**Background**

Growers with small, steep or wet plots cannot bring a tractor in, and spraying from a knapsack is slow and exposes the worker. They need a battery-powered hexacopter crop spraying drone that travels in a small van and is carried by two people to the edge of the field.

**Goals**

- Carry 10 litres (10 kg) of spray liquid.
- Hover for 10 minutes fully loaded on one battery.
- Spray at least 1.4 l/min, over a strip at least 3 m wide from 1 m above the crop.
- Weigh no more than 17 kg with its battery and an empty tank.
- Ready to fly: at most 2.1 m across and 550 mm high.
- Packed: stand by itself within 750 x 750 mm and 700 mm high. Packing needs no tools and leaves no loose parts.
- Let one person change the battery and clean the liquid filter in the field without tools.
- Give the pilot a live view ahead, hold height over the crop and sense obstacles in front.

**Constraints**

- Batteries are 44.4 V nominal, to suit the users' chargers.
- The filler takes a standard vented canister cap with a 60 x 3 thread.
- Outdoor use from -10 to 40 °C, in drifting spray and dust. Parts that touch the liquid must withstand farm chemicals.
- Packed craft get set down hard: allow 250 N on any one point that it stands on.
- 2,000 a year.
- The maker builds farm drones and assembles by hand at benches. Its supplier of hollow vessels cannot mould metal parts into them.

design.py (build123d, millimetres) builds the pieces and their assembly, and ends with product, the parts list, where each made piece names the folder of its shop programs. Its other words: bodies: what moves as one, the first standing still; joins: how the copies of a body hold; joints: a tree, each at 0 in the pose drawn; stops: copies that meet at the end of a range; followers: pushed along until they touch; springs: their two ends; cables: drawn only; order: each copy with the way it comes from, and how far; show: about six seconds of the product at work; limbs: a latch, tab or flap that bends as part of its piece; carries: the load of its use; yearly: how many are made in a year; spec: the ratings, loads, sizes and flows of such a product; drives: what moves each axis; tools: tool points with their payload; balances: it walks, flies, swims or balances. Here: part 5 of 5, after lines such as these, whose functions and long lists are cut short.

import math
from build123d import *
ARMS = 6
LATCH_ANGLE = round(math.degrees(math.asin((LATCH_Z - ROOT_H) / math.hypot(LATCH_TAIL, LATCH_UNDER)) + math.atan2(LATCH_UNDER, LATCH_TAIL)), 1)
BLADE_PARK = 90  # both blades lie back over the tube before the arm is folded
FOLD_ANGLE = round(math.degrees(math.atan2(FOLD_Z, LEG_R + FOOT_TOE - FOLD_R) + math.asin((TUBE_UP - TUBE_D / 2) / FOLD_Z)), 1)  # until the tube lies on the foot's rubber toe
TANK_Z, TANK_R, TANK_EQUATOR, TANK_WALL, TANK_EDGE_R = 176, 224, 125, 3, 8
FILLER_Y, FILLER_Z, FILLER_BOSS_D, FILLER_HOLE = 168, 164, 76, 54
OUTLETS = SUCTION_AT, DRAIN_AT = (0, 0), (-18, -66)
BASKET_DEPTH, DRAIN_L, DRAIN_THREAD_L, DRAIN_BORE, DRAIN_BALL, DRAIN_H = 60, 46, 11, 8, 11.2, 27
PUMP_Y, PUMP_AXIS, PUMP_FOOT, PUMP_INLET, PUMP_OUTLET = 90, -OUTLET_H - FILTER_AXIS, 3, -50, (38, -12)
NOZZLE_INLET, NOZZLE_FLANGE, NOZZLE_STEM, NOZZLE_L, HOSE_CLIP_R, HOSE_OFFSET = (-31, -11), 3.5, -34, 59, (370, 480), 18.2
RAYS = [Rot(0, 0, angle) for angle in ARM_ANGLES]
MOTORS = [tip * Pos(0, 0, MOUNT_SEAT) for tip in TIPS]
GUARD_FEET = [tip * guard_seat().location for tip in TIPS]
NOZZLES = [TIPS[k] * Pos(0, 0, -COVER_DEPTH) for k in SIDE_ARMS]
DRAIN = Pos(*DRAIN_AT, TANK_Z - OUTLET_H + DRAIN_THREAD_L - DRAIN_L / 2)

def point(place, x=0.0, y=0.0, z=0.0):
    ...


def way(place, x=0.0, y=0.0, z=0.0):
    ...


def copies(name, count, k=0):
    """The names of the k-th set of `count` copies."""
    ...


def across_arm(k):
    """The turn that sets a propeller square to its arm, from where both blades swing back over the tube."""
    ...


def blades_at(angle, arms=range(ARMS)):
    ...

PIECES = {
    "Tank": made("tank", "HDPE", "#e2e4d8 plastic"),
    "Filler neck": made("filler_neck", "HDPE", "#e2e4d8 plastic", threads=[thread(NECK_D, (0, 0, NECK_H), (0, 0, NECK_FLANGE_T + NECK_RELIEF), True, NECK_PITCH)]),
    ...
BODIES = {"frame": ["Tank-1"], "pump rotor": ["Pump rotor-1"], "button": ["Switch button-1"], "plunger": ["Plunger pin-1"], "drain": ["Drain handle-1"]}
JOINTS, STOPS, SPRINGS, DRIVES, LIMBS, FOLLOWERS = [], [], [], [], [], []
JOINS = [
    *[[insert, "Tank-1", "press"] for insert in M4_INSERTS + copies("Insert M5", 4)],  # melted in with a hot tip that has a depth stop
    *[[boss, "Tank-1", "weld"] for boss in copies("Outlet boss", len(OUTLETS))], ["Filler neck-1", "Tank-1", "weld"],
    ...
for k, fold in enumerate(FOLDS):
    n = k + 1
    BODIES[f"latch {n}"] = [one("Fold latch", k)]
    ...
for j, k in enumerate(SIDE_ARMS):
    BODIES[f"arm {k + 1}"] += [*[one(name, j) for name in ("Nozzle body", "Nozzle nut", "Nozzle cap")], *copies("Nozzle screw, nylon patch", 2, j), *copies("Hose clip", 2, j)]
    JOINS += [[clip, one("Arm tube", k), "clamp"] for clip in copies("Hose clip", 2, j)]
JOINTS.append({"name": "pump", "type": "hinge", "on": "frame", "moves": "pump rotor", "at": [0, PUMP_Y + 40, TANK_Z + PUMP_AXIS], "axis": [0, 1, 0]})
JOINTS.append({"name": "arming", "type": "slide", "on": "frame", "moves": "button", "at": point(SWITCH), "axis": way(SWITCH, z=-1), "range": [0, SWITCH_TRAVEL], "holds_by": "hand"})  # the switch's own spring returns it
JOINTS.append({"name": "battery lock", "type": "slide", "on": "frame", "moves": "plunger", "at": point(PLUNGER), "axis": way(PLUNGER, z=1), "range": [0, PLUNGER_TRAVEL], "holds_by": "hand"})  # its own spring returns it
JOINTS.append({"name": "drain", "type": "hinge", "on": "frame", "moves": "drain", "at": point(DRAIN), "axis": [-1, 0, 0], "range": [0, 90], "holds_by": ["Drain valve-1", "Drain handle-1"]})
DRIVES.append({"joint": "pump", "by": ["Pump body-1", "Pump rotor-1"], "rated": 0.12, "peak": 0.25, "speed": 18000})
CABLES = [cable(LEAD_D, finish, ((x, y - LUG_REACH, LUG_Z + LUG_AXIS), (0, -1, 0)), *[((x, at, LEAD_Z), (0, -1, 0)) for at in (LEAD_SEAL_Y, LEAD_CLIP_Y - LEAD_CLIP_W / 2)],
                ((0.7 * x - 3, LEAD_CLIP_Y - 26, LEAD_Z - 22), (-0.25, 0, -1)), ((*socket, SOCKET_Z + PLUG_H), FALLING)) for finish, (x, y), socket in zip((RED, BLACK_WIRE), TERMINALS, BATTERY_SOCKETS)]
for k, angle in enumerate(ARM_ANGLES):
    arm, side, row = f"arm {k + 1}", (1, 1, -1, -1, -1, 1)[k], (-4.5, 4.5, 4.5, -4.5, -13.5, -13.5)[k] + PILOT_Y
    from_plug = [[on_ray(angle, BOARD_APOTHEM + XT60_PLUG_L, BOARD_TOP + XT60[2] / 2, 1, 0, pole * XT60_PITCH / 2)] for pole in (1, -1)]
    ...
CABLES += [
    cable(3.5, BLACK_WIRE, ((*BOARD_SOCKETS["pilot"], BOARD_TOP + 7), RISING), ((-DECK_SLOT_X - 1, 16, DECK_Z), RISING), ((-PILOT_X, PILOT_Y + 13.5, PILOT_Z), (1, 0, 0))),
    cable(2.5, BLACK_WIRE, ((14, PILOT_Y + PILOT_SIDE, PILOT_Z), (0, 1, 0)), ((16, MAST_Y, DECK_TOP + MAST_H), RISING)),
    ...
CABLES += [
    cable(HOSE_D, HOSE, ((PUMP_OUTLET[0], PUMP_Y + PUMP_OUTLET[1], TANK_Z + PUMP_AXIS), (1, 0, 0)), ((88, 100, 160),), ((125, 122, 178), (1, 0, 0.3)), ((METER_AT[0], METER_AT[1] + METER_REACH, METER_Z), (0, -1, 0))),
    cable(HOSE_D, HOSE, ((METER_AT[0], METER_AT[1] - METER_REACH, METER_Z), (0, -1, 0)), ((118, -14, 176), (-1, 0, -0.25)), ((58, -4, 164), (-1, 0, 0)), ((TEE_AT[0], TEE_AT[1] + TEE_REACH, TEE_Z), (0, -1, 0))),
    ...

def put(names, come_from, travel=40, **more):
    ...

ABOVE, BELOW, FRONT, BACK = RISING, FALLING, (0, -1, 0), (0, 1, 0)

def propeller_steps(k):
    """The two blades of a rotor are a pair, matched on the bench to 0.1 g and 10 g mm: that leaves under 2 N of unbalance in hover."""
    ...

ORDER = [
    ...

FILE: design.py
    put("@camera", ABOVE, 70), put(copies("Shell screw, nylon patch", ARMS), ABOVE, 60), put("Canopy gasket-1", ABOVE, 80), put("@canopy", ABOVE, 100), put(copies("Canopy screw, nylon patch", ARMS), ABOVE, 100),
    *[step for k in range(ARMS) for step in propeller_steps(k)],
    put("Battery-1", FRONT, 330), {"put": ["Plunger body-1", "Plunger pin-1"], "path": [[-23, 0, 0], [0, 0, 12], [0, -150, 0]]},  # from then on the pack slides out and in with its plunger drawn back
    {"put": ["Plus plug-1", "Minus plug-1"], "path": [[0, 0, 10], [0, -120, 0]]},
]


def all_at(name, value):
    return {f"{name} {k + 1}": value for k in range(ARMS)}


product = {
    "name": "Hexacopter crop spraying drone, 10 litres",
    "yearly": 2000,
    "pieces": PIECES,
    "bodies": BODIES,
    "joins": JOINS,
    "joints": JOINTS,
    "stops": STOPS,
    "limbs": LIMBS,
    "followers": FOLLOWERS,
    "springs": SPRINGS,
    "drives": DRIVES,
    "tools": [{"on": "Tank-1", "at": [0, 0, TANK_Z + 90], "payload_kg": 10}],
    "carries": [{"on": ["Tank-1"], "newtons": 100}],
    "balances": True,  # it flies
    "cables": CABLES,
    "order": ORDER,
    "show": [
        {"move": {**{f"rotor {k + 1}": 1440 + across_arm(k) for k in range(ARMS)}, "pump": 1440}, "seconds": 3.4, "steady": True},
        {"move": {**blades_at(BLADE_PARK), **all_at("latch", LATCH_ANGLE)}, "seconds": 0.6}, {"move": all_at("fold", FOLD_ANGLE), "seconds": 1}, {"move": all_at("fold", 0), "seconds": 1},
        {"move": {**blades_at(0), **all_at("latch", 0)}, "seconds": 0.6}],
    "spec": {
        "grams": 13500,  # an estimate: 9.3 kg dry and a battery of 4.2 kg
        "size": [None, None, 481], "volts": 44.4, "watts": 2900, "run_hours": 0.17, "use": "outdoor", "celsius": [-10, 40], "rpm": 4200,  # in loaded hover
        "loads": [{"on": "Motor mount-1", "newtons": 88, "way": [0, 0, 1], "at": point(MOTORS[0])},  # a rotor's greatest thrust
                  {"on": "Motor mount-4", "newtons": 250, "way": way(RAYS[3], x=-1), "at": point(GUARD_FEET[3])}],  # on a guard foot, when the folded craft is set down hard
        "flows": [{"of": "water", "bar": 0.02, "in": [0, FILLER_Y, TANK_Z + FILLER_Z], "out": [0, PUMP_Y + PUMP_INLET + 20, TANK_Z + PUMP_AXIS], "bore": 3},
                  {"of": "water", "bar": 0.02, "in": [*DRAIN_AT, TANK_Z], "out": point(DRAIN, z=2 - DRAIN_L / 2), "open": {"drain": 90}, "shut": {"drain": 0}, "bore": 6},
                  *[{"of": "water", "bar": 3.5, "in": point(place, NOZZLE_INLET[0] + 3, 0, NOZZLE_INLET[1]), "out": point(place, z=1.8 - NOZZLE_L), "bore": 1} for place in NOZZLES]],
    },
}
